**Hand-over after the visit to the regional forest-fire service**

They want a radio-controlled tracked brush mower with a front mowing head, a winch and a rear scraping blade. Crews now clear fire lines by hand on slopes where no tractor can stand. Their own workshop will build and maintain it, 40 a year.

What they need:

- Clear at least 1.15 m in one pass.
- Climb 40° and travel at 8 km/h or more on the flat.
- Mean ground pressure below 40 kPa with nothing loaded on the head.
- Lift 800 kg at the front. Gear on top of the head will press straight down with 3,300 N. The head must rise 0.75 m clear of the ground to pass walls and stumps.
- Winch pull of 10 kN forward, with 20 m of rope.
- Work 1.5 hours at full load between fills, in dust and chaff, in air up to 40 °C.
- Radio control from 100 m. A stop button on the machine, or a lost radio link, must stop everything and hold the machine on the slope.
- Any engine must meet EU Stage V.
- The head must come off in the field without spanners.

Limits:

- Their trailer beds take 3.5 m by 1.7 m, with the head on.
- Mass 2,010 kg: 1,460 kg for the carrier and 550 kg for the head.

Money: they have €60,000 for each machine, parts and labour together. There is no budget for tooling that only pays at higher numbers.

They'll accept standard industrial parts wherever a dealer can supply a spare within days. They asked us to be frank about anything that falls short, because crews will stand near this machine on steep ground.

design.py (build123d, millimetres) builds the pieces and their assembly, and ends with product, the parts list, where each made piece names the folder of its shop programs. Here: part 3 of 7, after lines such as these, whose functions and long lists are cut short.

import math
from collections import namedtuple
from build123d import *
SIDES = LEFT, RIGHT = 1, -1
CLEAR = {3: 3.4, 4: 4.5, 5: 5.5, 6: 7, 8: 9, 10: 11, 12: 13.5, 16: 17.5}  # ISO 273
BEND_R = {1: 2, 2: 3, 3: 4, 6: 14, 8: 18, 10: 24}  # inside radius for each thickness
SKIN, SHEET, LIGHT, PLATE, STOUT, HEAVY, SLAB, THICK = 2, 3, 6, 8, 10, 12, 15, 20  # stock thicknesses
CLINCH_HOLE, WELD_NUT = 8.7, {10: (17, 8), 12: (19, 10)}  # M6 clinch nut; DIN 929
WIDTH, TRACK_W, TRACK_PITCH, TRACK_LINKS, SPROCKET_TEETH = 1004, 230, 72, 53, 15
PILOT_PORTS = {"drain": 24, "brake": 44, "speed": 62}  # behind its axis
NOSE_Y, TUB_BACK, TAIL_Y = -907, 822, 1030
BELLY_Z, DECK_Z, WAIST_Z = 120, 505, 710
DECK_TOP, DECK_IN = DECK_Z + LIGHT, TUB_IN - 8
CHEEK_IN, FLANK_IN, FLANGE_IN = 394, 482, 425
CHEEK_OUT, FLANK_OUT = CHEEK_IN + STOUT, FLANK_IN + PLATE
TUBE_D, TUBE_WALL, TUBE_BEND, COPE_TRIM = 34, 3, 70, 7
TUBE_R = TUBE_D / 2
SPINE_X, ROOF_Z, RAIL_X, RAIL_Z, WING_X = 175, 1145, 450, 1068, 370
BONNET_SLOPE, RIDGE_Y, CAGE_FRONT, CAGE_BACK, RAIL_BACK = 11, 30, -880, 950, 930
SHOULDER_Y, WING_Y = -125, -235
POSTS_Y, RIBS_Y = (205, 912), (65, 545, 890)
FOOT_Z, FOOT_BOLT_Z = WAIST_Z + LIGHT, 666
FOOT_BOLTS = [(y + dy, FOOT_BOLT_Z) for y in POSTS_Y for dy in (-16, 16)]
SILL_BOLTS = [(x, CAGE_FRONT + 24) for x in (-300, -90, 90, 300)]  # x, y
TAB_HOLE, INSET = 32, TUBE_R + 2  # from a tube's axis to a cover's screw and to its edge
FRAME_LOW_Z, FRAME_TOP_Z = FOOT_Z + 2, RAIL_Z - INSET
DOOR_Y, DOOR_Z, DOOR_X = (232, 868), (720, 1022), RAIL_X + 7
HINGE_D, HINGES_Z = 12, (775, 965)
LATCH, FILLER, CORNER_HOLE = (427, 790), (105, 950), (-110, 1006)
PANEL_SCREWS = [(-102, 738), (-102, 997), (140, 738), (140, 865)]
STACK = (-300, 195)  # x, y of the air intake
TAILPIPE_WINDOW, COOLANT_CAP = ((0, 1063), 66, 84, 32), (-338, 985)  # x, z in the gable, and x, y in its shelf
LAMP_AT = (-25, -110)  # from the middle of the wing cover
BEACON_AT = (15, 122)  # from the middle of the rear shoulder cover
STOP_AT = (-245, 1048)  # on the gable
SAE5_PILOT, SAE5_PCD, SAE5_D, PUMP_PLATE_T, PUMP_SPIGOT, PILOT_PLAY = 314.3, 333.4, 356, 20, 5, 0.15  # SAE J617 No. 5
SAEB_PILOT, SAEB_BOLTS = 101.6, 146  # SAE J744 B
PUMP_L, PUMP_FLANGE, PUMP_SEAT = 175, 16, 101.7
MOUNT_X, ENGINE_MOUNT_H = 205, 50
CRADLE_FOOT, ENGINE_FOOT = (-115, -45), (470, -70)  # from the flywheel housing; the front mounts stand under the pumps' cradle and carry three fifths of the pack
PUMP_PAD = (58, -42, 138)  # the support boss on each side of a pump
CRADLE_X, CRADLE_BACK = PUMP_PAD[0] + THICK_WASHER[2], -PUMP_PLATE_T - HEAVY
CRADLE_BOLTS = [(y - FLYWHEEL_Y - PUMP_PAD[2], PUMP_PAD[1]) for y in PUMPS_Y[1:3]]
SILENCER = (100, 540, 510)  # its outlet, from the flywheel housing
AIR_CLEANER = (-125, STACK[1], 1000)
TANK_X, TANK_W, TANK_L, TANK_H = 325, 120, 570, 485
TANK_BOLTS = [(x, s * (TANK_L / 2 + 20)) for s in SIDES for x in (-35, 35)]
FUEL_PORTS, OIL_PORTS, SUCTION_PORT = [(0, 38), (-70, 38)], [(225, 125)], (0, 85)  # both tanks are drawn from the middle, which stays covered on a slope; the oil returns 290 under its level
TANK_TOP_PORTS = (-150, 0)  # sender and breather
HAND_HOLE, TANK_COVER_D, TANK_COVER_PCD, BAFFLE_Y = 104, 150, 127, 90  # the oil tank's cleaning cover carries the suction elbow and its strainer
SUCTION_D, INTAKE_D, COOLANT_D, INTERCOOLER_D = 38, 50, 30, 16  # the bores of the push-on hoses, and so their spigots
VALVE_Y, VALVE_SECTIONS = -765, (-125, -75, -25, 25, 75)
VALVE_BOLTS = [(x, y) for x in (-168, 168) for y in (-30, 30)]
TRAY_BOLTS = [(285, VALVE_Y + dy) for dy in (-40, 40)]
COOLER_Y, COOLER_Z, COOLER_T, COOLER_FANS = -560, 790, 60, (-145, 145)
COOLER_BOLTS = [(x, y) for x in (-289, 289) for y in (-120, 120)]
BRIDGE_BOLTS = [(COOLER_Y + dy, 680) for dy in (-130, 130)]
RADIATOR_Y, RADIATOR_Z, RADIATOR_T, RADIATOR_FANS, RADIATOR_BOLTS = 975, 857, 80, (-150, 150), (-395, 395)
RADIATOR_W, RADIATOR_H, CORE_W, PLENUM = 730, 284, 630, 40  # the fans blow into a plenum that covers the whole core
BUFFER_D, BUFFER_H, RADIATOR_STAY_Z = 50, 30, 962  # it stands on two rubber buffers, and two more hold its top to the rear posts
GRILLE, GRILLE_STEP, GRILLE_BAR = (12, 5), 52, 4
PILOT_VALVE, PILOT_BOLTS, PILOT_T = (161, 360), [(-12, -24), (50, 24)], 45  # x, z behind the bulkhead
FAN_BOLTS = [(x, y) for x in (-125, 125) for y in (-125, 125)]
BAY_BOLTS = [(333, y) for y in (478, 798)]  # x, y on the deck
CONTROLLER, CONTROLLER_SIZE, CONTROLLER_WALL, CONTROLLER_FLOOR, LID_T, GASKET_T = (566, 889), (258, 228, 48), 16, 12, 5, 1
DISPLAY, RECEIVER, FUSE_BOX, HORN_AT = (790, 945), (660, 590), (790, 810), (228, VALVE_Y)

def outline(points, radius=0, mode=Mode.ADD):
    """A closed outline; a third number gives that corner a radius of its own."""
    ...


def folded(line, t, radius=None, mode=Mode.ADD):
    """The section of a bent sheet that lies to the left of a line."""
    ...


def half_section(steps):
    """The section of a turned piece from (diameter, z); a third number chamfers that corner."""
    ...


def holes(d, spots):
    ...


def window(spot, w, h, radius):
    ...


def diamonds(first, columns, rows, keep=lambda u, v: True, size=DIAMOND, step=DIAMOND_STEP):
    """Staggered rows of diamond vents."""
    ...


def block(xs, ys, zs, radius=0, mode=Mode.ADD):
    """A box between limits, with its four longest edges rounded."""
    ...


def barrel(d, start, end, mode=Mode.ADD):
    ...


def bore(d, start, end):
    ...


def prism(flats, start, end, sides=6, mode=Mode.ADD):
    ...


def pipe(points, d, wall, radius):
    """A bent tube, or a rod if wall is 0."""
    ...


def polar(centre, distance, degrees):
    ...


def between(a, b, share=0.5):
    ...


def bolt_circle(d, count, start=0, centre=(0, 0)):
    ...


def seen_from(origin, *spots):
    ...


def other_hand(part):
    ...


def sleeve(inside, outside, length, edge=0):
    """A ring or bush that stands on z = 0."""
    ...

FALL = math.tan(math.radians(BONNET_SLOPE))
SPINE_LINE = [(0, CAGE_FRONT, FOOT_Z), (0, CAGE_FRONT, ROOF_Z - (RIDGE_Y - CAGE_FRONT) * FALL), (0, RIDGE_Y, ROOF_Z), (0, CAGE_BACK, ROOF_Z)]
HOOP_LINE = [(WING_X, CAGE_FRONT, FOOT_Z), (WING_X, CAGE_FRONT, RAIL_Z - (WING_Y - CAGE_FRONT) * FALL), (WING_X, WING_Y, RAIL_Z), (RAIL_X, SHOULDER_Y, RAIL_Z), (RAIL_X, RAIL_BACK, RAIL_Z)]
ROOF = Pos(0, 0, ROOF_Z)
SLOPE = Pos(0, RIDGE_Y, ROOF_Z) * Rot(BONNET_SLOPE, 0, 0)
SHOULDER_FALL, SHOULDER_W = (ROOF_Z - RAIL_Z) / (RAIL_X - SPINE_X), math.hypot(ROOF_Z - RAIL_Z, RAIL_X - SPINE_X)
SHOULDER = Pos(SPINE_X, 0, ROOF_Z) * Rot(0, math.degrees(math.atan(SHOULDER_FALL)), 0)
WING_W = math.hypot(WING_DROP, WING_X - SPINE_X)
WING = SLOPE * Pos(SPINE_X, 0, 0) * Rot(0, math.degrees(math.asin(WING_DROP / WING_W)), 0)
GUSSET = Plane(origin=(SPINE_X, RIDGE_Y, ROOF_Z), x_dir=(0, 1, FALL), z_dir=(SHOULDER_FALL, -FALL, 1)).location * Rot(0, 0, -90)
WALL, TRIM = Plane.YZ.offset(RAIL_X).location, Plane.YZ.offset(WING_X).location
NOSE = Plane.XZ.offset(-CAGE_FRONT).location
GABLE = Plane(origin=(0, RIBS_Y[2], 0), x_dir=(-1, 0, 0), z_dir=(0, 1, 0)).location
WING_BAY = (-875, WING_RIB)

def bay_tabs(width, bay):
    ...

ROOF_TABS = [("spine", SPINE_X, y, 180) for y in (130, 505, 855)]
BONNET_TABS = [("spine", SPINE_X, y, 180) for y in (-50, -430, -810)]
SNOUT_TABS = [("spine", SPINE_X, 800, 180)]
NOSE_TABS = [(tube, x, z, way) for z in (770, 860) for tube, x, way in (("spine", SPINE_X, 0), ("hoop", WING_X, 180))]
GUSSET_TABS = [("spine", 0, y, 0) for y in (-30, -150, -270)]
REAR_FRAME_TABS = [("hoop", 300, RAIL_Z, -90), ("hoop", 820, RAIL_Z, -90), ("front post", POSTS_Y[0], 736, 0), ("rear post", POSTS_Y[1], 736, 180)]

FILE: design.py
FRONT_FRAME_TABS = [("hoop", -75, RAIL_Z, -90), ("hoop", 150, RAIL_Z, -90), ("front post", POSTS_Y[0], 736, 180)]
TRIM_TABS = [*[("hoop", y, RAIL_Z - (WING_Y - y) * FALL, BONNET_SLOPE - 90) for y in (-345, -760)], ("hoop", CAGE_FRONT, 815, 0)]
REAR_COVER_TABS = [("rear post", POSTS_Y[1], z, 0) for z in (770, 960)]
GABLE_TABS = [("rear rib", -x, ROOF_Z - (x - SPINE_X) * SHOULDER_FALL, math.degrees(math.atan(SHOULDER_FALL)) - 90) for x in (235, 385)]

TAB_SETS = {
    "Roof cover": (ROOF, ROOF_TABS), "Bonnet": (SLOPE, BONNET_TABS), "Snout": (NOSE, SNOUT_TABS), "Nose panel": (NOSE, NOSE_TABS), "Gusset cover": (GUSSET, GUSSET_TABS),
    "Middle cover": (SHOULDER, bay_tabs(SHOULDER_W, RIBS_Y[:2])), "Rear shoulder cover": (SHOULDER, bay_tabs(SHOULDER_W, RIBS_Y[1:])), "Wing cover": (WING, bay_tabs(WING_W, WING_BAY)),
    "Door frame": (WALL, REAR_FRAME_TABS), "Front frame": (WALL, FRONT_FRAME_TABS), "Nose trim": (TRIM, TRIM_TABS), "Rear cover": (WALL, REAR_COVER_TABS), "Gable": (GABLE, GABLE_TABS),
}
TABS = [(tube, facet * Pos(u, v, 0) * Rot(0, 0, way) * Pos(TAB_HOLE, 0, 0), SHEET if cover in ("Door frame", "Front frame", "Nose trim") else SKIN)
        for cover, (facet, tabs) in TAB_SETS.items() for tube, u, v, way in tabs]


def screw_spots(tabs, both_sides=False):
    spots = [polar((u, v), TAB_HOLE, way) for tube, u, v, way in tabs]
    return spots + [(-u, v) for u, v in spots if both_sides]


def make_spine():
    with BuildPart() as spine:
        pipe(SPINE_LINE, TUBE_D, TUBE_WALL, TUBE_BEND)
    return spine.part


def make_hoop_left():
    with BuildPart() as hoop:
        pipe(HOOP_LINE, TUBE_D, TUBE_WALL, TUBE_BEND)
    return hoop.part


def make_hoop_right():
    return other_hand(make_hoop_left())


def coped_tube(span, both_ends=True):
    """Along x from the axis of the tube that it meets."""
    with BuildPart() as tube:
        with BuildSketch(Plane.YZ.offset(COPE_TRIM)):
            Circle(TUBE_R)
            Circle(TUBE_R - TUBE_WALL, mode=Mode.SUBTRACT)
        extrude(amount=span - COPE_TRIM * (1 + both_ends))
        for x in (0, span)[: 1 + both_ends]:
            bore(TUBE_D, (x, -TUBE_D, 0), (x, TUBE_D, 0))
    return tube.part


def make_roof_rib():
    return coped_tube(2 * SPINE_X)


def make_shoulder_rib():
    return coped_tube(SHOULDER_W)


def make_wing_rib():
    return coped_tube(WING_W)


def make_post():
    return coped_tube(RAIL_Z - FOOT_Z, False)


def make_post_foot():
    with BuildPart() as foot:
        with BuildSketch(Plane.XZ.offset(-70)):
            folded([(FLANK_OUT + LIGHT, 645), (FLANK_OUT + LIGHT, FOOT_Z), (FLANGE_IN, FOOT_Z)], LIGHT)
        extrude(amount=140)
        fillet(foot.edges().filter_by(Axis.X).group_by(Axis.Z)[0], 25)
        for y, z in FOOT_BOLTS[:2]:
            bore(CLEAR[12], (FLANK_OUT, y - POSTS_Y[0], z), (FLANK_OUT + LIGHT, y - POSTS_Y[0], z))
    return foot.part


def make_sill():
    with BuildPart() as sill:
        with BuildSketch():
            with Locations((0, 8)):
                RectangleRounded(2 * CHEEK_IN - 2, 70, 6)
            holes(CLEAR[12], seen_from((0, CAGE_FRONT), *SILL_BOLTS))
        extrude(amount=LIGHT)
    return sill.part


def make_top_lug():
    with BuildPart() as lug:
        with BuildSketch(Plane.YZ.offset(-SLAB / 2)):
            outline([(-45, 0), (45, 0), (42, 23, 8), (-42, 23, 8)])
            holes(10, [(0, 11)])
        extrude(amount=SLAB)
    return lug.part


TIE_BRIDGES = {"bonnet 1": (LEFT, -345), "roof 1": (LEFT, 800), "bonnet 2": (RIGHT, -345), "bonnet 3": (RIGHT, -60), "roof 2": (RIGHT, 320), "roof 3": (RIGHT, 680)}  # spine and y
TIE_BRIDGE_H = 9


def make_tie_bridge():
    """Welded on edge under a spine, so that no cable tie lies outside the covers."""
    with BuildPart() as bridge:
        with BuildSketch():
            outline([(-12, 0), (-6, 0), (-6, -4, 1), (6, -4, 1), (6, 0), (12, 0), (12, -TIE_BRIDGE_H, 3), (-12, -TIE_BRIDGE_H, 3)])
        extrude(amount=SHEET / 2, both=True)
    return bridge.part


def under_spine(side, y):
    axis = (side * SPINE_X, y, ROOF_Z - max(RIDGE_Y - y, 0) * FALL)
    return Plane(origin=axis, x_dir=(0, 1, FALL * (y < RIDGE_Y)), z_dir=(1, 0, 0)).location * Pos(0, -TUBE_R, 0)


def make_tab():
    with BuildPart() as tab:
        with BuildSketch():
            outline([(TUBE_R - TAB_HOLE, -12), (12, -12, 8), (12, 12, 8), (TUBE_R - TAB_HOLE, 12)])
            holes(6, [(0, 0)])
        extrude(amount=-LIGHT)
    return tab.part


def make_tube_plug():
    inside = TUBE_D - 2 * TUBE_WALL
    with BuildPart() as plug:
        barrel(TUBE_D, (0, 0, 0), (0, 4, 0))
        barrel(inside - 3, (0, 0, 0), (0, -14, 0))
        for y in (-4, -8, -12):  # the ribs are 29 across, and are drawn as the tube bends them back
            barrel(inside + 0.08, (0, y, 0), (0, y - 1, 0))
        bore(inside - 6, (0, 2.5, 0), (0, -14, 0))
    return plug.part


# Covers


def bay_cover(width, bay, openings=()):
    """A flat cover between four tubes, about its middle."""
    with BuildPart() as cover:
        with BuildSketch():
            RectangleRounded(width - 2 * INSET, bay[1] - bay[0] - 2 * INSET, 10)
            holes(CLEAR[6], seen_from((width / 2, sum(bay) / 2), *screw_spots(bay_tabs(width, bay))))
            for d, spot in openings:
                holes(d, [spot])
        extrude(amount=SKIN)
    return cover.part


def make_middle_cover_left():
    return bay_cover(SHOULDER_W, RIBS_Y[:2])


def make_middle_cover_right():
    across = (-STACK[0] - SPINE_X) / (RAIL_X - SPINE_X) - 0.5
    return bay_cover(SHOULDER_W, RIBS_Y[:2], [(146, (across * SHOULDER_W, sum(RIBS_Y[:2]) / 2 - STACK[1]))])


def make_rear_shoulder_cover():
    return bay_cover(SHOULDER_W, RIBS_Y[1:], [(16.5, BEACON_AT)])


def make_wing_cover():
    return bay_cover(WING_W, WING_BAY, [(16.5, LAMP_AT)])


def make_gusset_cover():
    with BuildPart() as cover:
        with BuildSketch():
            outline([(INSET + 1, 10), (262, -4), (262, -162), (180, -268), (180, -308), (INSET + 1, -310)], 8)
            holes(CLEAR[6], screw_spots(GUSSET_TABS))
        extrude(amount=SKIN)
    return cover.part


def make_roof_cover():
    with BuildPart() as cover:
        with BuildSketch():
            with Locations((0, (RIBS_Y[0] + RIBS_Y[2]) / 2)):
                RectangleRounded(2 * (SPINE_X - INSET), RIBS_Y[2] - RIBS_Y[0] - 2 * INSET, 10)
            holes(CLEAR[6], screw_spots(ROOF_TABS, True))
        extrude(amount=SKIN)
    return cover.part


def make_bonnet():
    half = SPINE_X - INSET
    with BuildPart() as bonnet:
        with BuildSketch(Plane.YZ.offset(-half)):
            folded([(CAGE_FRONT, FOOT_Z + 6), SPINE_LINE[1][1:], (RIDGE_Y + 12, ROOF_Z + 12 * FALL)], SKIN, TUBE_BEND)
        extrude(amount=2 * half)
        with BuildSketch(Plane(SLOPE)):
            with Locations(*screw_spots(BONNET_TABS, True)):
                Circle(CLEAR[6] / 2)
            add(diamonds((-116, -800), 5, 10, lambda u, v: abs(u) < 100 or -780 < v < -460))
        extrude(amount=SKIN, mode=Mode.SUBTRACT)
        with BuildSketch(Plane(NOSE)):
            with Locations(*screw_spots(SNOUT_TABS, True)):
                Circle(CLEAR[6] / 2)
        extrude(amount=SKIN, mode=Mode.SUBTRACT)
    return bonnet.part


def make_nose_panel():
    half = (WING_X - SPINE_X) / 2
    with BuildPart() as panel:
        with BuildSketch(Plane.YZ.offset(INSET - half)):
            folded([(0, FOOT_Z + 6), (0, 938), (62, 955)], SKIN, 50)
        extrude(amount=2 * (half - INSET))
        for x, z in seen_from((SPINE_X + half, 0), *screw_spots(NOSE_TABS)):
            bore(CLEAR[6], (x, 0, z), (x, -SKIN, z))
    return panel.part


def make_nose_trim():
    under = lambda y, drop: (y, RAIL_Z - (WING_Y - y) * FALL - drop)
    front = CAGE_FRONT + INSET
    with BuildPart() as trim:
        with BuildSketch(Plane.YZ):
            outline([under(WING_Y - 12, 22), (*under(front, 22), 50), (front, FOOT_Z + 14), (front + 60, FOOT_Z + 14), (*under(front + 80, 98), 40), under(WING_Y - 12, 92)], 4)
            holes(CLEAR[6], screw_spots(TRIM_TABS))
        extrude(amount=SHEET)
    return trim.part


def make_door_frame():
    with BuildPart() as frame:
        with BuildSketch(Plane.YZ):
            with Locations((sum(POSTS_Y) / 2, (FRAME_LOW_Z + FRAME_TOP_Z) / 2)):
                RectangleRounded(POSTS_Y[1] - POSTS_Y[0] - 2 * INSET, FRAME_TOP_Z - FRAME_LOW_Z, 10)
            window((556, 882), 588, 248, 20)
            holes(CLEAR[6], screw_spots(REAR_FRAME_TABS))
        extrude(amount=SHEET)
    return frame.part


def make_door():
    clear_of_latch = lambda y, z: abs(y - LATCH[0]) > 78 or z > LATCH[1] + 85
    with BuildPart() as door:
        with BuildSketch(Plane.YZ):
            with Locations((sum(DOOR_Y) / 2, sum(DOOR_Z) / 2)):
                RectangleRounded(DOOR_Y[1] - DOOR_Y[0], DOOR_Z[1] - DOOR_Z[0], 6)
            add(diamonds((284, 768), 7, 6, lambda y, z: y < z - 370 and clear_of_latch(y, z)), mode=Mode.SUBTRACT)
            holes(22.5, [LATCH])
            window((DOOR_Y[0], DOOR_Z[0]), 28, 50, 6)  # clears a screw of the frame
        extrude(amount=SKIN)
    return door.part


def make_latch_plate():
    with BuildPart() as plate:
        with BuildSketch(Plane.YZ):
            outline([(-54, -22), (-22, -52), (22, -52), (54, -22), (48, 54), (-48, 54)], 8)
            holes(22.5, [(0, 0)])
        extrude(amount=SKIN)
    return plate.part


def make_latch_body():
    with BuildPart() as body:
        with BuildSketch():
            SlotOverall(84, 58, rotation=90)
        extrude(amount=4)
        barrel(22, (0, 0, 0), (0, 0, -10.8))
        bore(10.1, (0, 0, 4), (0, 0, -11))
    return body.part


def make_latch_handle():
    with BuildPart() as handle:
        barrel(24, (0, 0, 4.1), (0, 0, 12))
        block((-7, 7), (-30, 30), (10, 22), 4)
        barrel(10, (0, 0, 5), (0, 0, -11))
        block((-3.5, 3.5), (-3.5, 3.5), (-15, -11))
    return handle.part


def make_latch_cam():
    with BuildPart() as cam:
        block((-2, 2), (-9, 9), (-46, 10))
        block((-2, 2), (-3.5, 3.5), (-3.5, 3.5), mode=Mode.SUBTRACT)
    return cam.part


def make_panel_nut(d, flats, height):
    with BuildPart() as nut:
        prism(flats, (0, 0, 0), (0, 0, -height))
        bore(d, (0, 0, 0), (0, 0, -height))
    return nut.part


def make_hinge_pin_half():
    with BuildPart() as half:
        barrel(HINGE_D, (0, 0, -30), (0, 0, 0))
        barrel(6, (0, 0, 0), (0, 0, 18))
    return half.part


def make_hinge_socket_half():
    with BuildPart() as half:
        barrel(HINGE_D, (0, 0, 0), (0, 0, 30))
        bore(6.1, (0, 0, 0), (0, 0, 20))
    return half.part


CORNER_WAY = math.degrees(math.atan2(WING_Y - SHOULDER_Y, WING_X - RAIL_X))  # where the wall turns in, from above
CORNER = Plane(origin=(RAIL_X, SHOULDER_Y, 0), x_dir=(RAIL_X - WING_X, SHOULDER_Y - WING_Y, 0), z_dir=(SHOULDER_Y - WING_Y, WING_X - RAIL_X, 0))


def make_front_frame_left():
    knee = (RAIL_X, SHOULDER_Y)
    with BuildPart() as frame:
        with BuildSketch(Plane.XY.offset(FRAME_LOW_Z)):
            folded([(RAIL_X, POSTS_Y[0] - INSET), knee, polar(knee, 134, CORNER_WAY)], SHEET)
        extrude(amount=FRAME_TOP_Z - FRAME_LOW_Z)
        with BuildSketch(CORNER):  # the hoses leave the body here
            outline([(-150, 700), (-88, 700), (-88, 992, 35), (-150, 992)])
            with Locations(CORNER_HOLE):
                Circle(CLEAR[10] / 2)
        extrude(amount=SHEET, mode=Mode.SUBTRACT)
        with BuildSketch(Plane(WALL)):
            outline([(-88, 752), (122, 752), (122, 885), (48, 885), (48, 1003), (-88, 1003)], 12)
            for d, spots in ((80, [FILLER]), (CLINCH_HOLE, PANEL_SCREWS), (CLEAR[6], screw_spots(FRONT_FRAME_TABS))):
                with Locations(*spots):
                    Circle(d / 2)
        extrude(amount=SHEET, mode=Mode.SUBTRACT)
    return frame.part


def make_front_frame_right():
    return other_hand(make_front_frame_left())


def make_vent_panel_left():
    x = RAIL_X + SHEET
    knee = (x, SHOULDER_Y - SHEET)
    with BuildPart() as panel:
        with BuildSketch(Plane.XY.offset(DOOR_Z[0])):
            folded([(x, 160), knee, polar(knee, 44, CORNER_WAY)], SKIN)
        extrude(amount=DOOR_Z[1] - DOOR_Z[0] - 6)
        with BuildSketch(Plane.YZ.offset(x)):
            add(diamonds((-66, 776), 4, 6, lambda y, z: y < 30 or z < 870))
            outline([(FILLER[0] - 54, FILLER[1] - 54, 50), (170, FILLER[1] - 54), (170, FILLER[1] + 44), (FILLER[0] - 54, FILLER[1] + 44, 40)])
            with Locations(*PANEL_SCREWS):
                Circle(CLEAR[6] / 2)
        extrude(amount=SKIN, mode=Mode.SUBTRACT)
    return panel.part


def make_vent_panel_right():
    return other_hand(make_vent_panel_left())


REAR_COVER_Y, REAR_COVER_TOP = TAIL_Y + 4, 1008


def make_rear_cover():
    front = POSTS_Y[1] + INSET
    with BuildPart() as cover:
        with BuildSketch(Plane.XY.offset(FRAME_LOW_Z)):
            folded([(-RAIL_X, front), (-RAIL_X, REAR_COVER_Y), (RAIL_X, REAR_COVER_Y), (RAIL_X, front)], SKIN)
        extrude(amount=REAR_COVER_TOP - FRAME_LOW_Z)
        with BuildSketch(Plane.XZ.offset(-REAR_COVER_Y)):
            with Locations((0, RADIATOR_Z)), GridLocations(GRILLE_STEP, GRILLE_STEP, *GRILLE):
                Rectangle(GRILLE_STEP - GRILLE_BAR, GRILLE_STEP - GRILLE_BAR)
        extrude(amount=-SKIN, mode=Mode.SUBTRACT)
        for spot in screw_spots(REAR_COVER_TABS):
            bore(CLEAR[6], (-WIDTH, *spot), (WIDTH, *spot))
    return cover.part


def make_gable():
    half, drop = RAIL_X - 20, INSET + 3
    with BuildPart() as gable:
        with BuildSketch(Plane.YZ.offset(-half)):
            folded([(RIBS_Y[2], ROOF_Z), (RIBS_Y[2], REAR_COVER_TOP + 1), (REAR_COVER_Y + SKIN, REAR_COVER_TOP + 1)], SKIN)
        extrude(amount=2 * half)
        with BuildSketch(Plane(GABLE)):
            edge = [(half, 1000), (half, ROOF_Z - (half - SPINE_X) * SHOULDER_FALL - drop), (SPINE_X, ROOF_Z - drop)]
            outline(edge + [(-x, z) for x, z in edge[::-1]])
            holes(CLEAR[6], screw_spots(GABLE_TABS, True))
            holes(22.3, [STOP_AT])  # IEC 60947-5-1
            window(*TAILPIPE_WINDOW)
        extrude(amount=REAR_COVER_Y + SKIN - RIBS_Y[2], mode=Mode.INTERSECT)
        bore(60, (*COOLANT_CAP, REAR_COVER_TOP), (*COOLANT_CAP, ROOF_Z))
    return gable.part


GUARD_TOP = 1205


def make_intake_guard():
    a, b, gap = 100, 85, BEND_R[SKIN] + SKIN + 2
    roof = lambda x: ROOF_Z + SKIN * SHOULDER_W / (RAIL_X - SPINE_X) + (x + STACK[0] + SPINE_X) * SHOULDER_FALL - GUARD_TOP
    with BuildPart() as guard:
        with BuildSketch(Plane.YZ.offset(gap - a)):
            folded([(b, roof(-a)), (b, 0), (-b, 0), (-b, roof(-a))], SKIN)
        extrude(amount=2 * (a - gap))
        with BuildSketch(Plane.XZ.offset(-b)):
            outline([(-a, roof(-a)), (a, roof(a)), (a, roof(-a))])
            add(diamonds((-72, -26), 7, 6, lambda x, z: z > roof(x) + 16, (15, 15), (24, -24)))
        extrude(amount=2 * b, mode=Mode.SUBTRACT)
        with BuildSketch(Plane.XZ.offset(gap - b)):
            folded([(a, roof(a)), (a, 0), (-a, 0), (-a, roof(SKIN - a))], SKIN)
        extrude(amount=2 * (b - gap))
        with BuildSketch(Plane.YZ.offset(-a)):
            add(diamonds((-60, -26), 6, 2, size=(15, 15), step=(24, -24)))
        extrude(amount=2 * a, mode=Mode.SUBTRACT)
        bore(146, (0, 0, 0), (0, 0, -SKIN))
    return guard.part


def hollow_stud():
    barrel(16, (0, 0, 0), (0, 0, -14))


def make_work_lamp():
    with BuildPart() as lamp:
        block((-48, 48), (-24, 24), (0, 42), 6)
        block((-42, 42), (-24, -21), (8, 34), mode=Mode.SUBTRACT)
        for x in range(-36, 37, 12):  # cooling ribs
            block((x - 2, x + 2), (14, 24), (0, 42), mode=Mode.SUBTRACT)
        hollow_stud()
    return lamp.part


def stud_dome(d, height):
    with BuildPart() as dome:
        barrel(d, (0, 0, 0), (0, 0, height))
        fillet(dome.edges().sort_by(Axis.Z)[-1], 10)
        hollow_stud()
    return dome.part


def make_beacon():
    return stud_dome(40, 32)


def make_aerial():
    return stud_dome(56, 22)


def make_stop_button():
    with BuildPart() as button:
        with BuildSketch(Plane.XZ):
            half_section([(0, -13), (22, -13), (22, 0), (29.5, 0), (29.5, 11), (20, 11), (20, 20), (40, 20), (40, 39, 6), (0, 39)])
        revolve(axis=Axis.Z)
    return button.part


def make_stop_contacts():
    with BuildPart() as contacts:
        block((-15, 15), (-19, 19), (-47, -13))
        socket(STOP_SOCKET, (0, 0, -1), 4)
    return contacts.part


# Power pack. The engine is drawn from the face of its flywheel housing.


def socket(mouth, way, pins):
    """A Deutsch DT receptacle that stands 18 out of a unit."""
    plane = Plane(origin=mouth, x_dir=(0, 1, 0) if abs(way[1]) < 0.5 else (1, 0, 0), z_dir=way)
    w = 6.5 + 2.25 * (pins + pins % 2)
    add(Solid.make_box(w + 5, 21, 20, plane.shift_origin(plane.from_local_coords((-w / 2 - 2.5, -10.5))).offset(-20)))


ENGINE_SOCKET, STARTER_STUD, EARTH_STUD = (178, 330, 200), (-214, 280, 115), (-145, 400, 20)
SENDER_SOCKET, HORN_SOCKET, UNIT_SOCKET, AERIAL_SOCKET, STOP_SOCKET = (-32, 0, 17), (0, 52, 17), (-6, 0, -18), (18, 0, -12), (0, 0, -65)
SHIELD_T, SHIELD_Y, SHIELD_SIDE, SHIELD_TOP = 1, (110, 540), 228, 612
SHIELD_LINE = [(0, 470), (0, 570), (45, SHIELD_TOP), (170, SHIELD_TOP), (SHIELD_SIDE, 550), (SHIELD_SIDE, 300), (175, 262)]  # x, z round the filter and the turbocharger
SHIELD_BOSSES = [(Vector(spot), Vector(way)) for y in (190, 440) for spot, way in (((SILENCER[0], y, SHIELD_TOP), (0, 0, 1)), ((SHIELD_SIDE, y, SILENCER[2]), (1, 0, 0)))]
TURBO_MOUTH, INTERCOOLER_NECKS = (150, 120, 345), [(-86, 465, z) for z in (395, 428)]
CLEANER_BOLTS, CLEANER_FOOT, CLEANER_MOUTH = (-162, 165), 110, (0, -150, 0)


def make_engine():
    x, y, z = SILENCER
    with BuildPart() as engine:
        barrel(SAE5_D, (0, 0, 0), (0, 110, 0))
        block((-130, 130), (110, 530), (-80, 270), 18)  # crankcase
        block((-105, 105), (140, 510), (-210, -70), 25)  # sump
        block((-108, 108), (125, 520), (260, 370), 10)  # cylinder head
        block((-70, 70), (135, 510), (360, 415), 18)  # rocker cover
        for k in range(3):  # injectors
            barrel(24, (-20, 215 + 105 * k, 410), (-20, 215 + 105 * k, 445))
        barrel(160, (x, 130, z), (x, y - 24, z))  # catalyst and particulate filter
        block((x - 55, x + 55), (y - 26, y), (z - 32, z + 32))
        for saddle in (190, 440):
            block((75, 105), (saddle, saddle + 30), (360, 450))
        barrel(120, (150, 150, 345), (150, 290, 345))  # turbocharger
        barrel(INTAKE_D, TURBO_MOUTH, (150, 150, 345))
        barrel(56, (150, 180, 345), (125, 180, 470))
        barrel(64, (-128, 150, 320), (-128, 500, 320))  # intake manifold
        block((-160, -72), (170, 440), (345, 445), 8)  # intercooler
        for mouth in map(Vector, INTERCOOLER_NECKS):
            barrel(INTERCOOLER_D, mouth, mouth - Vector(0, 25, 0))
        barrel(125, (-180, 410, 210), (-180, 545, 210))  # alternator
        barrel(88, (-168, 100, 60), (-168, 300, 60))  # starter and its solenoid
        barrel(52, (-178, 170, 115), (-178, 300, 115))
        block((-135, -100), (500, 560), (330, 370))  # filter head, behind the right door
        block((-135, -112), (550, 630), (340, 520), 6)
        barrel(78, (-135, 590, 385), (-240, 590, 385))  # oil filter
        barrel(70, (-135, 590, 475), (-240, 590, 475))  # fuel filter
        for mouth, way in SHIELD_BOSSES:
            barrel(20, mouth, mouth - way * 52)
            bore(8, mouth, mouth - way * 16)
        block((125, 160), (250, 410), (110, 240), 4)  # control unit
        socket(ENGINE_SOCKET, (1, 0, 0), 4)
        with BuildSketch(Plane.XZ.offset(-530)):  # belt cover
            outline([(80, -90), (80, 300), (-250, 270), (-250, 160), (-70, -90)], 45)
        extrude(amount=-45)
        foot_y, foot_z = ENGINE_FOOT
        for s in SIDES:
            block((s * 112, s * (MOUNT_X + 30)), (foot_y - 35, foot_y + 35), (foot_z, foot_z + SLAB))
            bore(CLEAR[12], (s * MOUNT_X, foot_y, foot_z), (s * MOUNT_X, foot_y, foot_z + SLAB))
        for stud in map(Vector, (STARTER_STUD, EARTH_STUD)):
            barrel(20, stud, stud + Vector(20, 0, 0))
            barrel(8, stud, stud - Vector(16, 0, 0))
        for dx, dz in bolt_circle(84, 2):
            bore(8, (x + dx, y, z), (x + dx, y - 18, z))
        bore(TAILPIPE_TUBE[0] - 2 * TAILPIPE_TUBE[1], SILENCER, (x, y - 60, z))
        bore(SAE5_PILOT, (0, 0, 0), (0, 100, 0))
        bore(70.1, (0, 100, 0), (0, 480, 0))
        for bx, bz in bolt_circle(SAE5_PCD, 8, 22.5):
            bore(10, (bx, 0, bz), (bx, 24, bz))
    return engine.part


FLYWHEEL_DEPTH, COUPLING_PCD, COUPLING_PILOT = 30.2, 200, 215.9  # SAE J620 6 1/2


def make_flywheel():
    with BuildPart() as wheel:
        barrel(296, (0, 0, 8 - FLYWHEEL_DEPTH), (0, 0, -99.8))
        bore(COUPLING_PILOT, (0, 0, 0), (0, 0, -FLYWHEEL_DEPTH))
        barrel(70, (0, 0, -90), (0, 0, -479))
        for spot in bolt_circle(COUPLING_PCD, 6):
            bore(8, (*spot, -FLYWHEEL_DEPTH), (*spot, -FLYWHEEL_DEPTH - 20))
    return wheel.part


SPLINE_D, SPLINE_TEETH, SPLINE_L = 21, 13, 41  # SAE B, 16/32 pitch; its teeth are drawn as flats
COUPLING_L = 38  # its hub takes 29 of the spline and ends 3 short of the pump


def make_coupling():
    with BuildPart() as coupling:
        barrel(COUPLING_PILOT - 0.05, (0, 0, 0), (0, 0, 10))
        barrel(165, (0, 0, 10), (0, 0, 20))  # polyamide disc
        barrel(70, (0, 0, 10), (0, 0, COUPLING_L))
        prism(SPLINE_D + 0.04, (0, 0, 4), (0, 0, COUPLING_L), SPLINE_TEETH, Mode.SUBTRACT)
        for spot in bolt_circle(COUPLING_PCD, 6):
            bore(CLEAR[8], (*spot, 0), (*spot, 10))
    return coupling.part


PUMP_VENT_D, PUMP_VENTS = 6.5, bolt_circle(250, 6, 30)  # they air the coupling, and hold the plate on the mill


def make_pump_plate():
    with BuildPart() as plate:
        with BuildSketch(Plane.XY.offset(-PUMP_SPIGOT)):
            Circle(SAE5_D / 2)
            holes(PUMP_SEAT, [(0, 0)])
            holes(10.5, bolt_circle(SAE5_PCD, 8, 22.5))
            holes(12, bolt_circle(SAEB_BOLTS, 2))
            holes(PUMP_VENT_D, PUMP_VENTS)
        extrude(amount=PUMP_SPIGOT + PUMP_PLATE_T)
        with BuildSketch():  # the spigot centres the pumps in the flywheel housing
            Circle(SAE5_D / 2)
            holes(SAE5_PILOT - PILOT_PLAY, [(0, 0)])
        extrude(amount=-PUMP_SPIGOT, mode=Mode.SUBTRACT)
    return plate.part


HOUSING_BOLTS = sorted(bolt_circle(SAE5_PCD, 8, 22.5), key=lambda spot: spot[1])  # the lower six also hold the cradle


def make_cradle_back():
    """The cradle is bolted to the flywheel housing, so the pumps' support rocks with the engine."""
    with BuildPart() as back:
        with BuildSketch():
            Circle(SAE5_D / 2)
            half = [(SAE5_D, SAE5_D), (SAE5_D, 88), (125, 88, 10), (115, -19, 10)]
            outline(half + [(-x, *rest) for x, *rest in half[::-1]], mode=Mode.SUBTRACT)
            holes(130, [(0, 0)])
            holes(CLEAR[10], HOUSING_BOLTS[:6])
            holes(16, PUMP_VENTS[3:])
        extrude(amount=HEAVY)
    return back.part


def make_cradle_rail():
    tail = CRADLE_BOLTS[-1][0] - 22
    with BuildPart() as rail:
        with BuildSketch(Plane.YZ):
            outline([(CRADLE_BACK, -20), (tail, -20, 8), (tail, -66, 8), (CRADLE_BOLTS[0][0], -95), (CRADLE_BACK, -95)])
            with Locations(*CRADLE_BOLTS):  # slots let the pumps lie as their pilots set them
                SlotCenterToCenter(4, CLEAR[12], rotation=90, mode=Mode.SUBTRACT)
        extrude(amount=SLAB)
    return rail.part


def make_cradle_foot():
    root, tip, y = CRADLE_X + SLAB, MOUNT_X + 30, CRADLE_FOOT[0]
    with BuildPart() as foot:
        with BuildSketch():
            outline([(root, CRADLE_BACK), (root, y - 40), (tip, y - 35, 20), (tip, y + 30, 20), (165, CRADLE_BACK)])
            holes(CLEAR[12], [(MOUNT_X, y)])
        extrude(amount=SLAB / 2, both=True)
    return foot.part


PUMP_SOCKET, PUMP_PORTS, PORT_THREAD = (78, 82, 88), [(0, -68, z) for z in (60, 116)], (27, 16, 2)  # ISO 6149 M27 x 2
ELBOW_REACH, TOOL_ELBOW, TRAVEL_ELBOW = 58, (24, 58), (18, 96)  # tube and drop


def two_bolt_flange(z, bolts, body_d, hole):
    with BuildSketch(Plane.XY.offset(z), mode=Mode.PRIVATE) as flange:
        SlotCenterToCenter(bolts, 30)
        Circle(body_d / 2)
        holes(hole, bolt_circle(bolts, 2))
    extrude(flange.sketch, amount=PUMP_FLANGE)


def make_piston_pump():
    back = PUMP_L - PUMP_FLANGE
    with BuildPart() as pump:
        two_bolt_flange(0, SAEB_BOLTS, 124, CLEAR[12])
        two_bolt_flange(back, SAEB_BOLTS, 124, 12)
        barrel(SAEB_PILOT - 0.05, (0, 0, -9), (0, 0, 0))
        block((-52, 52), (-68, 66), (PUMP_FLANGE, back), 12)
        block((-60, 60), (60, 100), (62, 114), 4)  # servo control with its two coils
        barrel(34, (0, 82, 24), (0, 82, 152))
        socket(PUMP_SOCKET, (1, 0, 0), 4)
        for x, y, z in PUMP_PORTS:
            bore(PORT_THREAD[0], (x, y, z), (x, y + PORT_THREAD[1], z))
        x, y, z = PUMP_PAD
        for s in SIDES:
            barrel(28, (s * 50, y, z), (s * x, y, z))
            bore(12, (s * x, y, z), (s * (x - 22), y, z))
        bore(SAEB_PILOT, (0, 0, PUMP_L), (0, 0, PUMP_L - 10))
        bore(32.1, (0, 0, -9), (0, 0, PUMP_L))
        bore(76.2, (0, 0, 49.9), (0, 0, 120.1))
    return pump.part


def make_pump_shaft():
    with BuildPart() as shaft:
        barrel(32, (0, 0, -8), (0, 0, PUMP_L - 11))
        barrel(76, (0, 0, 50), (0, 0, 120))  # cylinder block
        prism(SPLINE_D, (0, 0, -SPLINE_L), (0, 0, 0), SPLINE_TEETH)
        prism(SPLINE_D + 0.04, (0, 0, PUMP_L - SPLINE_L - 2), (0, 0, PUMP_L), SPLINE_TEETH, Mode.SUBTRACT)
    return shaft.part


def make_elbow(d, drop):
    """A swivel hose end that hangs under a pump and points along x; like the couplers, it is drawn without its bore"""
    with BuildPart() as elbow:
        barrel(PORT_THREAD[0], (0, 0, 0), (0, 0, PORT_THREAD[1] - 1))
        prism(32, (0, 0, 0), (0, 0, -22))
        pipe([(0, 0, -20), (0, 0, -drop), (ELBOW_REACH, 0, -drop)], d, 0, 25)
        barrel(d + 9, (26, 0, -drop), (ELBOW_REACH, 0, -drop))  # ferrule
    return elbow.part


GEAR_PUMP_L, SUCTION_MOUTH, CHARGE_MOUTH, SERVICE_MOUTH = 170, (-170, 0, 25), (66, 0, 140), (125, 0, 45)


def make_gear_pump():
    with BuildPart() as pump:
        two_bolt_flange(0, SAEB_BOLTS, 124, CLEAR[12])
        barrel(SAEB_PILOT - 0.05, (0, 0, -9), (0, 0, 0))
        block((-44, 44), (-40, 40), (PUMP_FLANGE, GEAR_PUMP_L), 10)
        prism(27, (40, *CHARGE_MOUTH[1:]), CHARGE_MOUTH)
        prism(46, (-40, 0, 105), (-66, 0, 105))
        pipe([(-60, 0, 105), (SUCTION_MOUTH[0], 0, 105), SUCTION_MOUTH], SUCTION_D, 0, 40)
        pipe([(40, 0, 80), (SERVICE_MOUTH[0], 0, 80), SERVICE_MOUTH], 20, 0, 22)
        bore(24.1, (0, 0, -9), (0, 0, 155))
        for z in (65, 120):
            bore(38.2, (0, 0, z - 0.1), (0, 0, z + 25.1))
    return pump.part


def make_gear_pump_shaft():
    with BuildPart() as shaft:
        barrel(24, (0, 0, -8), (0, 0, 154))
        for z in (65, 120):  # driving gears
            barrel(38, (0, 0, z), (0, 0, z + 25))
        prism(SPLINE_D, (0, 0, -SPLINE_L), (0, 0, 0), SPLINE_TEETH)
    return shaft.part


def make_heat_shield():
    with BuildPart() as shield:
        with BuildSketch(Plane.XZ.offset(-SHIELD_Y[1])):
            folded(SHIELD_LINE, SHIELD_T)
        extrude(amount=SHIELD_Y[1] - SHIELD_Y[0])
        for mouth, way in SHIELD_BOSSES:
            bore(CLEAR[8], mouth, mouth + way * SHIELD_T)
    return shield.part


def make_engine_mount():
    with BuildPart() as mount:
        barrel(75, (0, 0, 0), (0, 0, ENGINE_MOUNT_H))
        barrel(12, (0, 0, 0), (0, 0, -20))
        bore(12, (0, 0, ENGINE_MOUNT_H), (0, 0, ENGINE_MOUNT_H - 18))
    return mount.part


TAILPIPE_LINE = [(0, 0, 0), (0, 110, 0), (-SILENCER[0], 370, 175), (-SILENCER[0], 650, 140)]  # over the radiator and out at the rear, falling to its mouth so that rain runs out
TAILPIPE_TUBE = (45, 3, 110)  # outside, wall, bend radius


def make_tailpipe():
    with BuildPart() as tail:
        pipe(TAILPIPE_LINE, *TAILPIPE_TUBE)
    return tail.part


def make_tailpipe_wrap():
    d, wall, radius = TAILPIPE_TUBE
    with BuildPart() as wrap:
        pipe([between(*TAILPIPE_LINE[:2], 0.4), *TAILPIPE_LINE[1:3], between(*TAILPIPE_LINE[2:], 0.35)], d + 8, 4, radius)
    return wrap.part


def make_tailpipe_flange(t=PLATE):
    with BuildPart() as flange:
        with BuildSketch(Plane.XZ):
            SlotOverall(112, 66)
            holes(TAILPIPE_TUBE[0] + 0.4, [(0, 0)])
            holes(CLEAR[8], bolt_circle(84, 2))
        extrude(amount=-t)
    return flange.part


def make_air_cleaner():
    stack, top = STACK[0] - AIR_CLEANER[0], GUARD_TOP - AIR_CLEANER[2]
    with BuildPart() as cleaner:
        barrel(140, (0, -120, 0), (0, 150, 0))
        barrel(INTAKE_D, CLEANER_MOUTH, (0, -120, 0))
        block((-20, 20), (-60, 90), (LIGHT - CLEANER_FOOT, -60))
        block((-20, 20), (CLEANER_BOLTS[0] - 18, CLEANER_BOLTS[1] + 18), (-CLEANER_FOOT, LIGHT - CLEANER_FOOT))
        barrel(54, (0, 0, 38), (stack, 0, 38))
        barrel(62, (stack, 0, 8), (stack, 0, 125))
        barrel(122, (stack, 0, 125), (stack, 0, top))  # cyclone pre-cleaner
        barrel(132, (stack, 0, top), (stack, 0, top + 10))
        barrel(14, (stack, 0, top), (stack, 0, top + 26))
        for y in CLEANER_BOLTS:
            bore(CLEAR[10], (0, y, -CLEANER_FOOT), (0, y, LIGHT - CLEANER_FOOT))
    return cleaner.part

def make_cleaner_bracket():
    """Carries the air cleaner on the oil tank, so that only its hose rocks with the engine. Its cheeks stand on the tank's baffle and end wall."""
    wall, front, back = TANK_W / 2 - TANK_X - AIR_CLEANER[0], FILLER[0] - BAFFLE_Y - AIR_CLEANER[1], FILLER[0] + TANK_L / 2 - SHEET - AIR_CLEANER[1]
    with BuildPart() as bracket:
        with BuildSketch(Plane.YZ.offset(wall)):
            folded([(back, -100), (back, 0), (front, 0), (front, -100)], SHEET)
        extrude(amount=22 - wall)
        with BuildSketch(Plane.XZ.offset(-back)):
            outline([(wall + 20, -100), (22, -100), (22, -25)])
        extrude(amount=back - front, mode=Mode.SUBTRACT)
        for y in CLEANER_BOLTS:
            bore(CLEAR[10], (0, y, 0), (0, y, -SHEET))
    return bracket.part


TANK_TOP, NECK_Z = LIGHT + TANK_H, FILLER[1] - DECK_TOP
TANK_LINE = [(TANK_L / 2, LIGHT), (TANK_L / 2, TANK_TOP), (-TANK_L / 2, TANK_TOP), (-TANK_L / 2, LIGHT)]


def make_tank_base():
    with BuildPart() as base:
        with BuildSketch():
            RectangleRounded(TANK_W + 12, TANK_L + 76, 8)
            holes(CLEAR[10], TANK_BOLTS)
            holes(30.3, [(0, 0)])  # drain
        extrude(amount=LIGHT)
    return base.part


def make_tank_hoop():
    with BuildPart() as hoop:
        with BuildSketch(Plane.YZ.offset(SHEET - TANK_W / 2)):
            folded(TANK_LINE, SHEET)
        extrude(amount=TANK_W - 2 * SHEET)
        for y in TANK_TOP_PORTS:
            bore(30.3, (0, y, TANK_TOP), (0, y, TANK_TOP - SHEET))
    return hoop.part


def tank_wall(*openings):
    with BuildPart() as wall:
        with BuildSketch(Plane.YZ):
            outline([(*TANK_LINE[0], 0), *TANK_LINE[1:3], (*TANK_LINE[3], 0)], BEND_R[SHEET] + SHEET)
            for d, spots in openings:
                holes(d, spots)
        extrude(amount=SHEET)
    return wall.part


def make_tank_inner_wall():
    return tank_wall((30.3, FUEL_PORTS))


def make_oil_tank_wall():
    return tank_wall((30.3, OIL_PORTS), (HAND_HOLE - 8, [SUCTION_PORT]))


def make_tank_baffle():
    """Parts the return from the suction: the oil rises to the window and sheds its air on the way. The cut corners let both sides drain."""
    half = [(TANK_W / 2 - SHEET - 14, LIGHT), (TANK_W / 2 - SHEET, LIGHT + 14), (TANK_W / 2 - SHEET, NECK_Z)]
    with BuildPart() as baffle:
        with BuildSketch(Plane.XZ.offset(-BAFFLE_Y)):
            outline(half + [(-x, z) for x, z in half[::-1]])
            window((0, 250), 76, 110, 15)
        extrude(amount=SHEET)
    return baffle.part


TANK_COVER_BOLTS = bolt_circle(TANK_COVER_PCD, 6, 30)


def cover_disc(inside, bolt_hole, t):
    with BuildPart() as disc:
        with BuildSketch():
            Circle(TANK_COVER_D / 2)
            holes(inside, [(0, 0)])
            holes(bolt_hole, TANK_COVER_BOLTS)
        extrude(amount=t)
    return disc.part


def make_tank_ring():
    """Welded on inside and out; the wall behind it closes its threads."""
    return cover_disc(HAND_HOLE, 8, STOUT)


def make_tank_gasket():
    return cover_disc(HAND_HOLE, CLEAR[8], GASKET_T)


def make_tank_cover():
    return cover_disc(SUCTION_D + 0.3, CLEAR[8], LIGHT)


STRAINER_THREAD, STRAINER_SIZE = 16, (70, 105)
STRAINER_AT = -LIGHT - 14
SUCTION_LINE = [(0, 0, STRAINER_AT - STRAINER_THREAD), (0, 0, 47), (78, 0, 47)]


def make_suction_elbow():
    with BuildPart() as elbow:
        pipe(SUCTION_LINE, SUCTION_D, 3, 40)
    return elbow.part


def make_suction_strainer():
    d, length = STRAINER_SIZE
    with BuildPart() as strainer:
        with BuildSketch(Plane.XZ):
            half_section([(SUCTION_D, 0), (SUCTION_D + 8, 0), (SUCTION_D + 8, 2 - STRAINER_THREAD), (d, 2 - STRAINER_THREAD), (d, -length), (0, -length), (0, 2 - length),
                          (d - 2, 2 - length), (d - 2, -STRAINER_THREAD), (SUCTION_D, -STRAINER_THREAD)])
        revolve(axis=Axis.Z)
        for x in (-18, 0, 18):  # its mesh is drawn as slots
            block((x - 5, x + 5), (-d, d), (10 - length, -STRAINER_THREAD - 8), mode=Mode.SUBTRACT)
    return strainer.part


def make_drain_plug():
    with BuildPart() as plug:
        barrel(22, (0, 0, -14), (0, 0, 0))
        barrel(27, (0, 0, 0), (0, 0, 4))
        prism(10, (0, 0, 4), (0, 0, -4), mode=Mode.SUBTRACT)
    return plug.part


def make_tank_breather():
    with BuildPart() as breather:
        barrel(22, (0, 0, -14), (0, 0, 0))
        prism(27, (0, 0, 0), (0, 0, 10))
        barrel(40, (0, 0, 10), (0, 0, 36))
        bore(8, (0, 0, -14), (0, 0, 20))
        bore(5, (0, -20, 16), (0, 20, 16))
    return breather.part


def make_tank_outer_wall():
    return tank_wall((56.3, [(0, NECK_Z)]))


def make_tank_boss():
    with BuildPart() as boss:
        with BuildSketch(Plane.XZ):  # M22 x 1.5 port, ISO 9974
            half_section([(22, -SHEET), (30, -SHEET, 0.5), (30, 0), (44, 0), (44, 14, 1), (22, 14)])
        revolve(axis=Axis.Z)
    return boss.part


def make_filler_neck():
    return sleeve(50, 56, 54)


def make_filler_cap():
    with BuildPart() as cap:
        prism(68, (0, 0, 0), (0, 0, 14), 12)
        barrel(50, (0, 0, 0), (0, 0, -22))
        block((-26, 26), (-5, 5), (10, 22), 3)
    return cap.part


def make_hose_union():
    """Like the couplers, it is drawn without its bore (15)"""
    with BuildPart() as union:
        barrel(22, (0, 0, -14), (0, 0, 0))
        prism(27, (0, 0, 0), (0, 0, 22))
    return union.part


def make_level_sender():
    with BuildPart() as sender:
        barrel(12, (0, 0, -470), (0, 0, 0))
        barrel(22, (0, 0, -14), (0, 0, 0))
        prism(30, (0, 0, 0), (0, 0, 30))
        socket(SENDER_SOCKET, (-1, 0, 0), 4)
    return sender.part


def make_valve_tray():
    with BuildPart() as tray:
        with BuildSketch():
            RectangleRounded(620, 130, 10)
            holes(CLEAR[10], [(s * x, y - VALVE_Y) for x, y in TRAY_BOLTS for s in SIDES])
            holes(6, VALVE_BOLTS + [(HORN_AT[0], 0)])
        extrude(amount=LIGHT)
    return tray.part


VALVE_ROWS, TWIN_PORT, VALVE_SOCKET, BANK_FEED, BANK_TANK = (28, 66), 12, (168, 0, 112), (125, 68, 50), (-175, 0, 62)
ACCUMULATOR_SEAT = (122, -10, 140)  # on the float section
PILOT_FEED, PILOT_SOCKET, PILOT_OUTLETS = (45, 22, 58), (-35, 22, 58), {use: (-35, PILOT_T + 18, z) for use, z in zip(PILOT_PORTS, (-25, 0, 25))}


def make_valve_bank():
    with BuildPart() as bank:
        block((-150, 150), (-45, 45), (0, 90))
        block((-185, 185), (-45, 45), (0, 10))
        block((-150, 150), (-40, 40), (100, 126), 4)  # coil rail
        for x in VALVE_SECTIONS:
            for y in (-22, 22):
                barrel(34, (x, y, 90), (x, y, 150))
            for z in VALVE_ROWS:
                for aside in (-TWIN_PORT, TWIN_PORT) if x in VALVE_SECTIONS[2:4] else (0,):  # tilt and lift feed two cylinders each
                    prism(19, (x + aside, 45, z), (x + aside, 68, z))
        x, y, z = ACCUMULATOR_SEAT
        barrel(34, (x, 26, 90), (x, 26, 150))  # float coil
        barrel(30, (x, y, 90), ACCUMULATOR_SEAT)
        bore(18, ACCUMULATOR_SEAT, (x, y, z - 16))
        prism(27, BANK_FEED, Vector(BANK_FEED) - Vector(0, 25, 0))
        prism(27, BANK_TANK, Vector(BANK_TANK) + Vector(25, 0, 0))
        socket(VALVE_SOCKET, (1, 0, 0), 12)
        for spot in VALVE_BOLTS:
            bore(CLEAR[6], (*spot, 0), (*spot, 10))
    return bank.part


def make_float_accumulator():
    with BuildPart() as accumulator:
        barrel(102, (0, 0, 16), (0, 0, 122))
        fillet(accumulator.edges().filter_by(GeomType.CIRCLE), 36)
        prism(27, (0, 0, 0), (0, 0, 16))
        barrel(18, (0, 0, -14), (0, 0, 0))
        barrel(26, (0, 0, 122), (0, 0, 134))  # gas valve
    return accumulator.part


def make_pilot_valve():
    """From the bulkhead aft."""
    with BuildPart() as valve:
        block((-65, 65), (0, PILOT_T), (-40, 40))
        for x in (-8, 18):  # coils
            barrel(24, (x, 22, 40), (x, 22, 66))
        prism(19, PILOT_FEED, Vector(PILOT_FEED) - Vector(0, 0, 20))
        for mouth in PILOT_OUTLETS.values():
            prism(19, mouth, Vector(mouth) - Vector(0, 20, 0))
        socket(PILOT_SOCKET, (0, 0, 1), 4)
        for x, z in PILOT_BOLTS:
            bore(CLEAR[8], (x, 0, z), (x, PILOT_T, z))
    return valve.part


def make_horn():
    with BuildPart() as horn:
        barrel(6, (0, 0, -8), (0, 0, 0))
        barrel(70, (0, 0, 0), (0, 0, 30))
        socket(HORN_SOCKET, (0, 1, 0), 2)
    return horn.part


FILTER_BOLTS = [(dy, 745) for dy in (-30, 30)]
COOLER_PORTS = [(x, y, COOLER_T / 2) for x, y in ((-105, -172), (-165, -172), (-36, 172))]  # in from the valve bank, out, and in from the pumps' case
AIR_BAFFLE_SCREWS, WIDE_WASHER = [(x, 40) for x in (-130, 30, 130)], (6.6, 22, 2)  # ISO 7094


def make_cooler_bridge():
    with BuildPart() as bridge:
        with BuildSketch(Plane.XZ.offset(-175)):
            folded([(CHEEK_IN, 655), (CHEEK_IN, COOLER_Z), (-CHEEK_IN, COOLER_Z), (-CHEEK_IN, 655)], SHEET)
        extrude(amount=350)
        for x in COOLER_FANS:
            block((x - 128, x + 128), (-135, 135), (COOLER_Z - SHEET, COOLER_Z + 400), 20, Mode.SUBTRACT)
        for spot in COOLER_BOLTS:
            bore(CLEAR[8], (*spot, COOLER_Z), (*spot, COOLER_Z - SHEET))
        for spot in seen_from((COOLER_Y, 0), *BRIDGE_BOLTS) + FILTER_BOLTS:
            bore(CLEAR[8], (-CHEEK_IN, *spot), (CHEEK_IN, *spot))
    return bridge.part


def make_oil_filter():
    with BuildPart() as unit:
        block((0, -90), (-45, 45), (-22, 22))
        barrel(84, (-48, 0, -22), (-48, 0, -170))
        prism(32, (-48, -68, 0), (-48, 68, 0))
        for y in (-30, 30):
            bore(8, (0, y, 0), (-18, y, 0))
    return unit.part


def make_oil_cooler():
    with BuildPart() as cooler:
        block((-300, 300), (-150, 150), (0, COOLER_T))
        for fan in COOLER_FANS:
            for y in range(-105, 106, 30):  # air ways
                block((fan - 110, fan + 110), (y - 9, y + 9), (0, COOLER_T), mode=Mode.SUBTRACT)
            for x, y in FAN_BOLTS:
                bore(6, (fan + x, y, COOLER_T), (fan + x, y, COOLER_T - 16))
        for x, y, z in COOLER_PORTS:
            prism(32, (x, math.copysign(150, y), z), (x, y, z))
        for x, z in AIR_BAFFLE_SCREWS:
            bore(6, (x, 150, z), (x, 136, z))
        for spot in COOLER_BOLTS:
            bore(8, (*spot, 0), (*spot, 18))
    return cooler.part


def make_air_baffle():
    """Stands behind the oil cooler, whose warm air then leaves by the bonnet and the nose's sides instead of reaching the radiator. The leads pass under the spines."""
    half = [(155, 15), (155, COOLER_T), (345, COOLER_T), (345, 215), (235, 235), (215, 185), (125, 185), (105, 255)]
    with BuildPart() as baffle:
        with BuildSketch(Plane.XZ.offset(-150)):
            outline(half + [(-x, z) for x, z in half[::-1]], 6)
            window((COOLER_PORTS[2][0], 15), 48, 76, 12)
            holes(CLEAR[6], AIR_BAFFLE_SCREWS)
        extrude(amount=-LIGHT)
    return baffle.part


RADIATOR_FACE, RADIATOR_HALF = -RADIATOR_T / 2, RADIATOR_H / 2
RADIATOR_NECKS = [(d, (-342, -80, z)) for d, z in ((COOLANT_D, -55), (COOLANT_D, 25), (INTERCOOLER_D, 85), (INTERCOOLER_D, 120))]
FAN_FACE, RADIATOR_FOOT, RADIATOR_EAR = RADIATOR_FACE - PLENUM, WAIST_Z + BUFFER_H - RADIATOR_Z, POSTS_Y[1] + STOUT / 2 + BUFFER_H - RADIATOR_Y
CAP_SEAT, CAP_THREAD = (COOLANT_CAP[0], COOLANT_CAP[1] - RADIATOR_Y, RADIATOR_HALF), (36, 14, 3)


def make_radiator():
    side, core, top, ear_z = RADIATOR_W / 2, CORE_W / 2, RADIATOR_HALF, RADIATOR_STAY_Z - RADIATOR_Z
    with BuildPart() as radiator:
        block((-side, side), (RADIATOR_FACE, -RADIATOR_FACE), (-top, top))
        block((-core - SKIN, core + SKIN), (FAN_FACE, RADIATOR_FACE), (-top, top))
        block((-core, core), (FAN_FACE + SHEET, RADIATOR_FACE), (SKIN - top, top - SKIN), mode=Mode.SUBTRACT)
        for z in range(-120, 121, 30):  # air ways
            block((-core, core), (RADIATOR_FACE, -RADIATOR_FACE), (z - 12, z + 12), mode=Mode.SUBTRACT)
        for d, (x, y, z) in RADIATOR_NECKS:
            barrel(d, (x, RADIATOR_FACE, z), (x, y, z))
        block((-423, -side), (-105, -24), (-75, 55), 8)  # expansion tank
        bore(CAP_THREAD[0], CAP_SEAT, Vector(CAP_SEAT) - Vector(0, 0, 30))
        for x, s in zip(RADIATOR_BOLTS, (RIGHT, LEFT)):
            block((s * side, x + s * 25), (-30, 30), (RADIATOR_FOOT, RADIATOR_FOOT + STOUT))
            bore(CLEAR[10], (x, 0, RADIATOR_FOOT), (x, 0, RADIATOR_FOOT + STOUT))
            block((s * side, x + s * 25), (RADIATOR_EAR, RADIATOR_EAR + STOUT), (ear_z - 28, ear_z + 28))
            bore(CLEAR[10], (x, RADIATOR_EAR, ear_z), (x, RADIATOR_EAR + STOUT, ear_z))
        for fan in RADIATOR_FANS:
            bore(260, (fan, FAN_FACE, 0), (fan, FAN_FACE + SHEET, 0))
            for x, z in FAN_BOLTS:
                barrel(12, (fan + x, FAN_FACE, z), (fan + x, FAN_FACE + 16, z))
                bore(6, (fan + x, FAN_FACE, z), (fan + x, FAN_FACE + 16, z))
    return radiator.part


def make_radiator_buffer():
    with BuildPart() as buffer:
        barrel(BUFFER_D, (0, 0, 0), (0, 0, BUFFER_H))
        barrel(10, (0, 0, 0), (0, 0, -15))
        bore(10, (0, 0, BUFFER_H), (0, 0, BUFFER_H - 12))
    return buffer.part


def make_radiator_stay():
    """Welded to a rear post."""
    root, half = RAIL_X - TUBE_R - RADIATOR_BOLTS[1], BUFFER_D / 2
    with BuildPart() as stay:
        with BuildSketch(Plane.XZ):
            outline([(root, -half), (root, half), (-half, half, 15), (-half, -half, 15)])
            holes(10, [(0, 0)])
        extrude(amount=STOUT / 2, both=True)
    return stay.part


def make_coolant_cap():
    """Stands through the gable's shelf, in the open."""
    with BuildPart() as cap:
        barrel(CAP_THREAD[0], (0, 0, -CAP_THREAD[1]), (0, 0, 0))
        prism(52, (0, 0, 0), (0, 0, 32), 12)
    return cap.part


def make_radiator_seal():
    """Closes the gap to the rear cover, so that hot air isn't drawn in again. It is drawn as squeezed, by a third"""
    with BuildPart() as seal:
        with BuildSketch():
            Rectangle(CORE_W + 40, RADIATOR_H - 6)
            Rectangle(CORE_W + 10, RADIATOR_H - 26, mode=Mode.SUBTRACT)
        extrude(amount=20)
    return seal.part


FAN_SOCKET = 88


def make_fan_shroud(pins=2):
    with BuildPart() as shroud:
        block((-140, 140), (-140, 140), (0, 4))
        barrel(268, (0, 0, 0), (0, 0, 52))
        bore(260, (0, 0, 0), (0, 0, 52))
        add([Pos(0, 0, 48) * sleeve(d, d + 5, 4) for d in range(115, 250, 21)])  # finger guard
        block((-131, 131), (-7, 7), (44, 52))
        block((-7, 7), (-131, 131), (44, 52))
        barrel(100, (0, 0, 42), (0, 0, FAN_SOCKET - 18))
        socket((0, 0, FAN_SOCKET), (0, 0, 1), pins)
        bore(12.05, (0, 0, 42), (0, 0, 64))
        for spot in FAN_BOLTS:
            bore(CLEAR[6], (*spot, 0), (*spot, 4))
    return shroud.part


def make_fan_wheel():
    with BuildPart() as wheel:
        barrel(96, (0, 0, 8), (0, 0, 41.8))
        barrel(12, (0, 0, 40), (0, 0, 63))
        add([Rot(0, 0, 360 * k / 7) * Pos(40, 0, 24) * Rot(28, 0, 0) * Pos(0, -25, -1) * Solid.make_box(84, 50, 2) for k in range(7)])
    return wheel.part


# Electrics

BATTERY_Y = (BAY_BOLTS[0][1] + BAY_BOLTS[1][1]) / 2
BATTERY_POLES, BATTERY_PAD, FUSED_STUDS = [(55, s * 105) for s in SIDES], 5, [(0, -s * 38, 15) for s in SIDES]
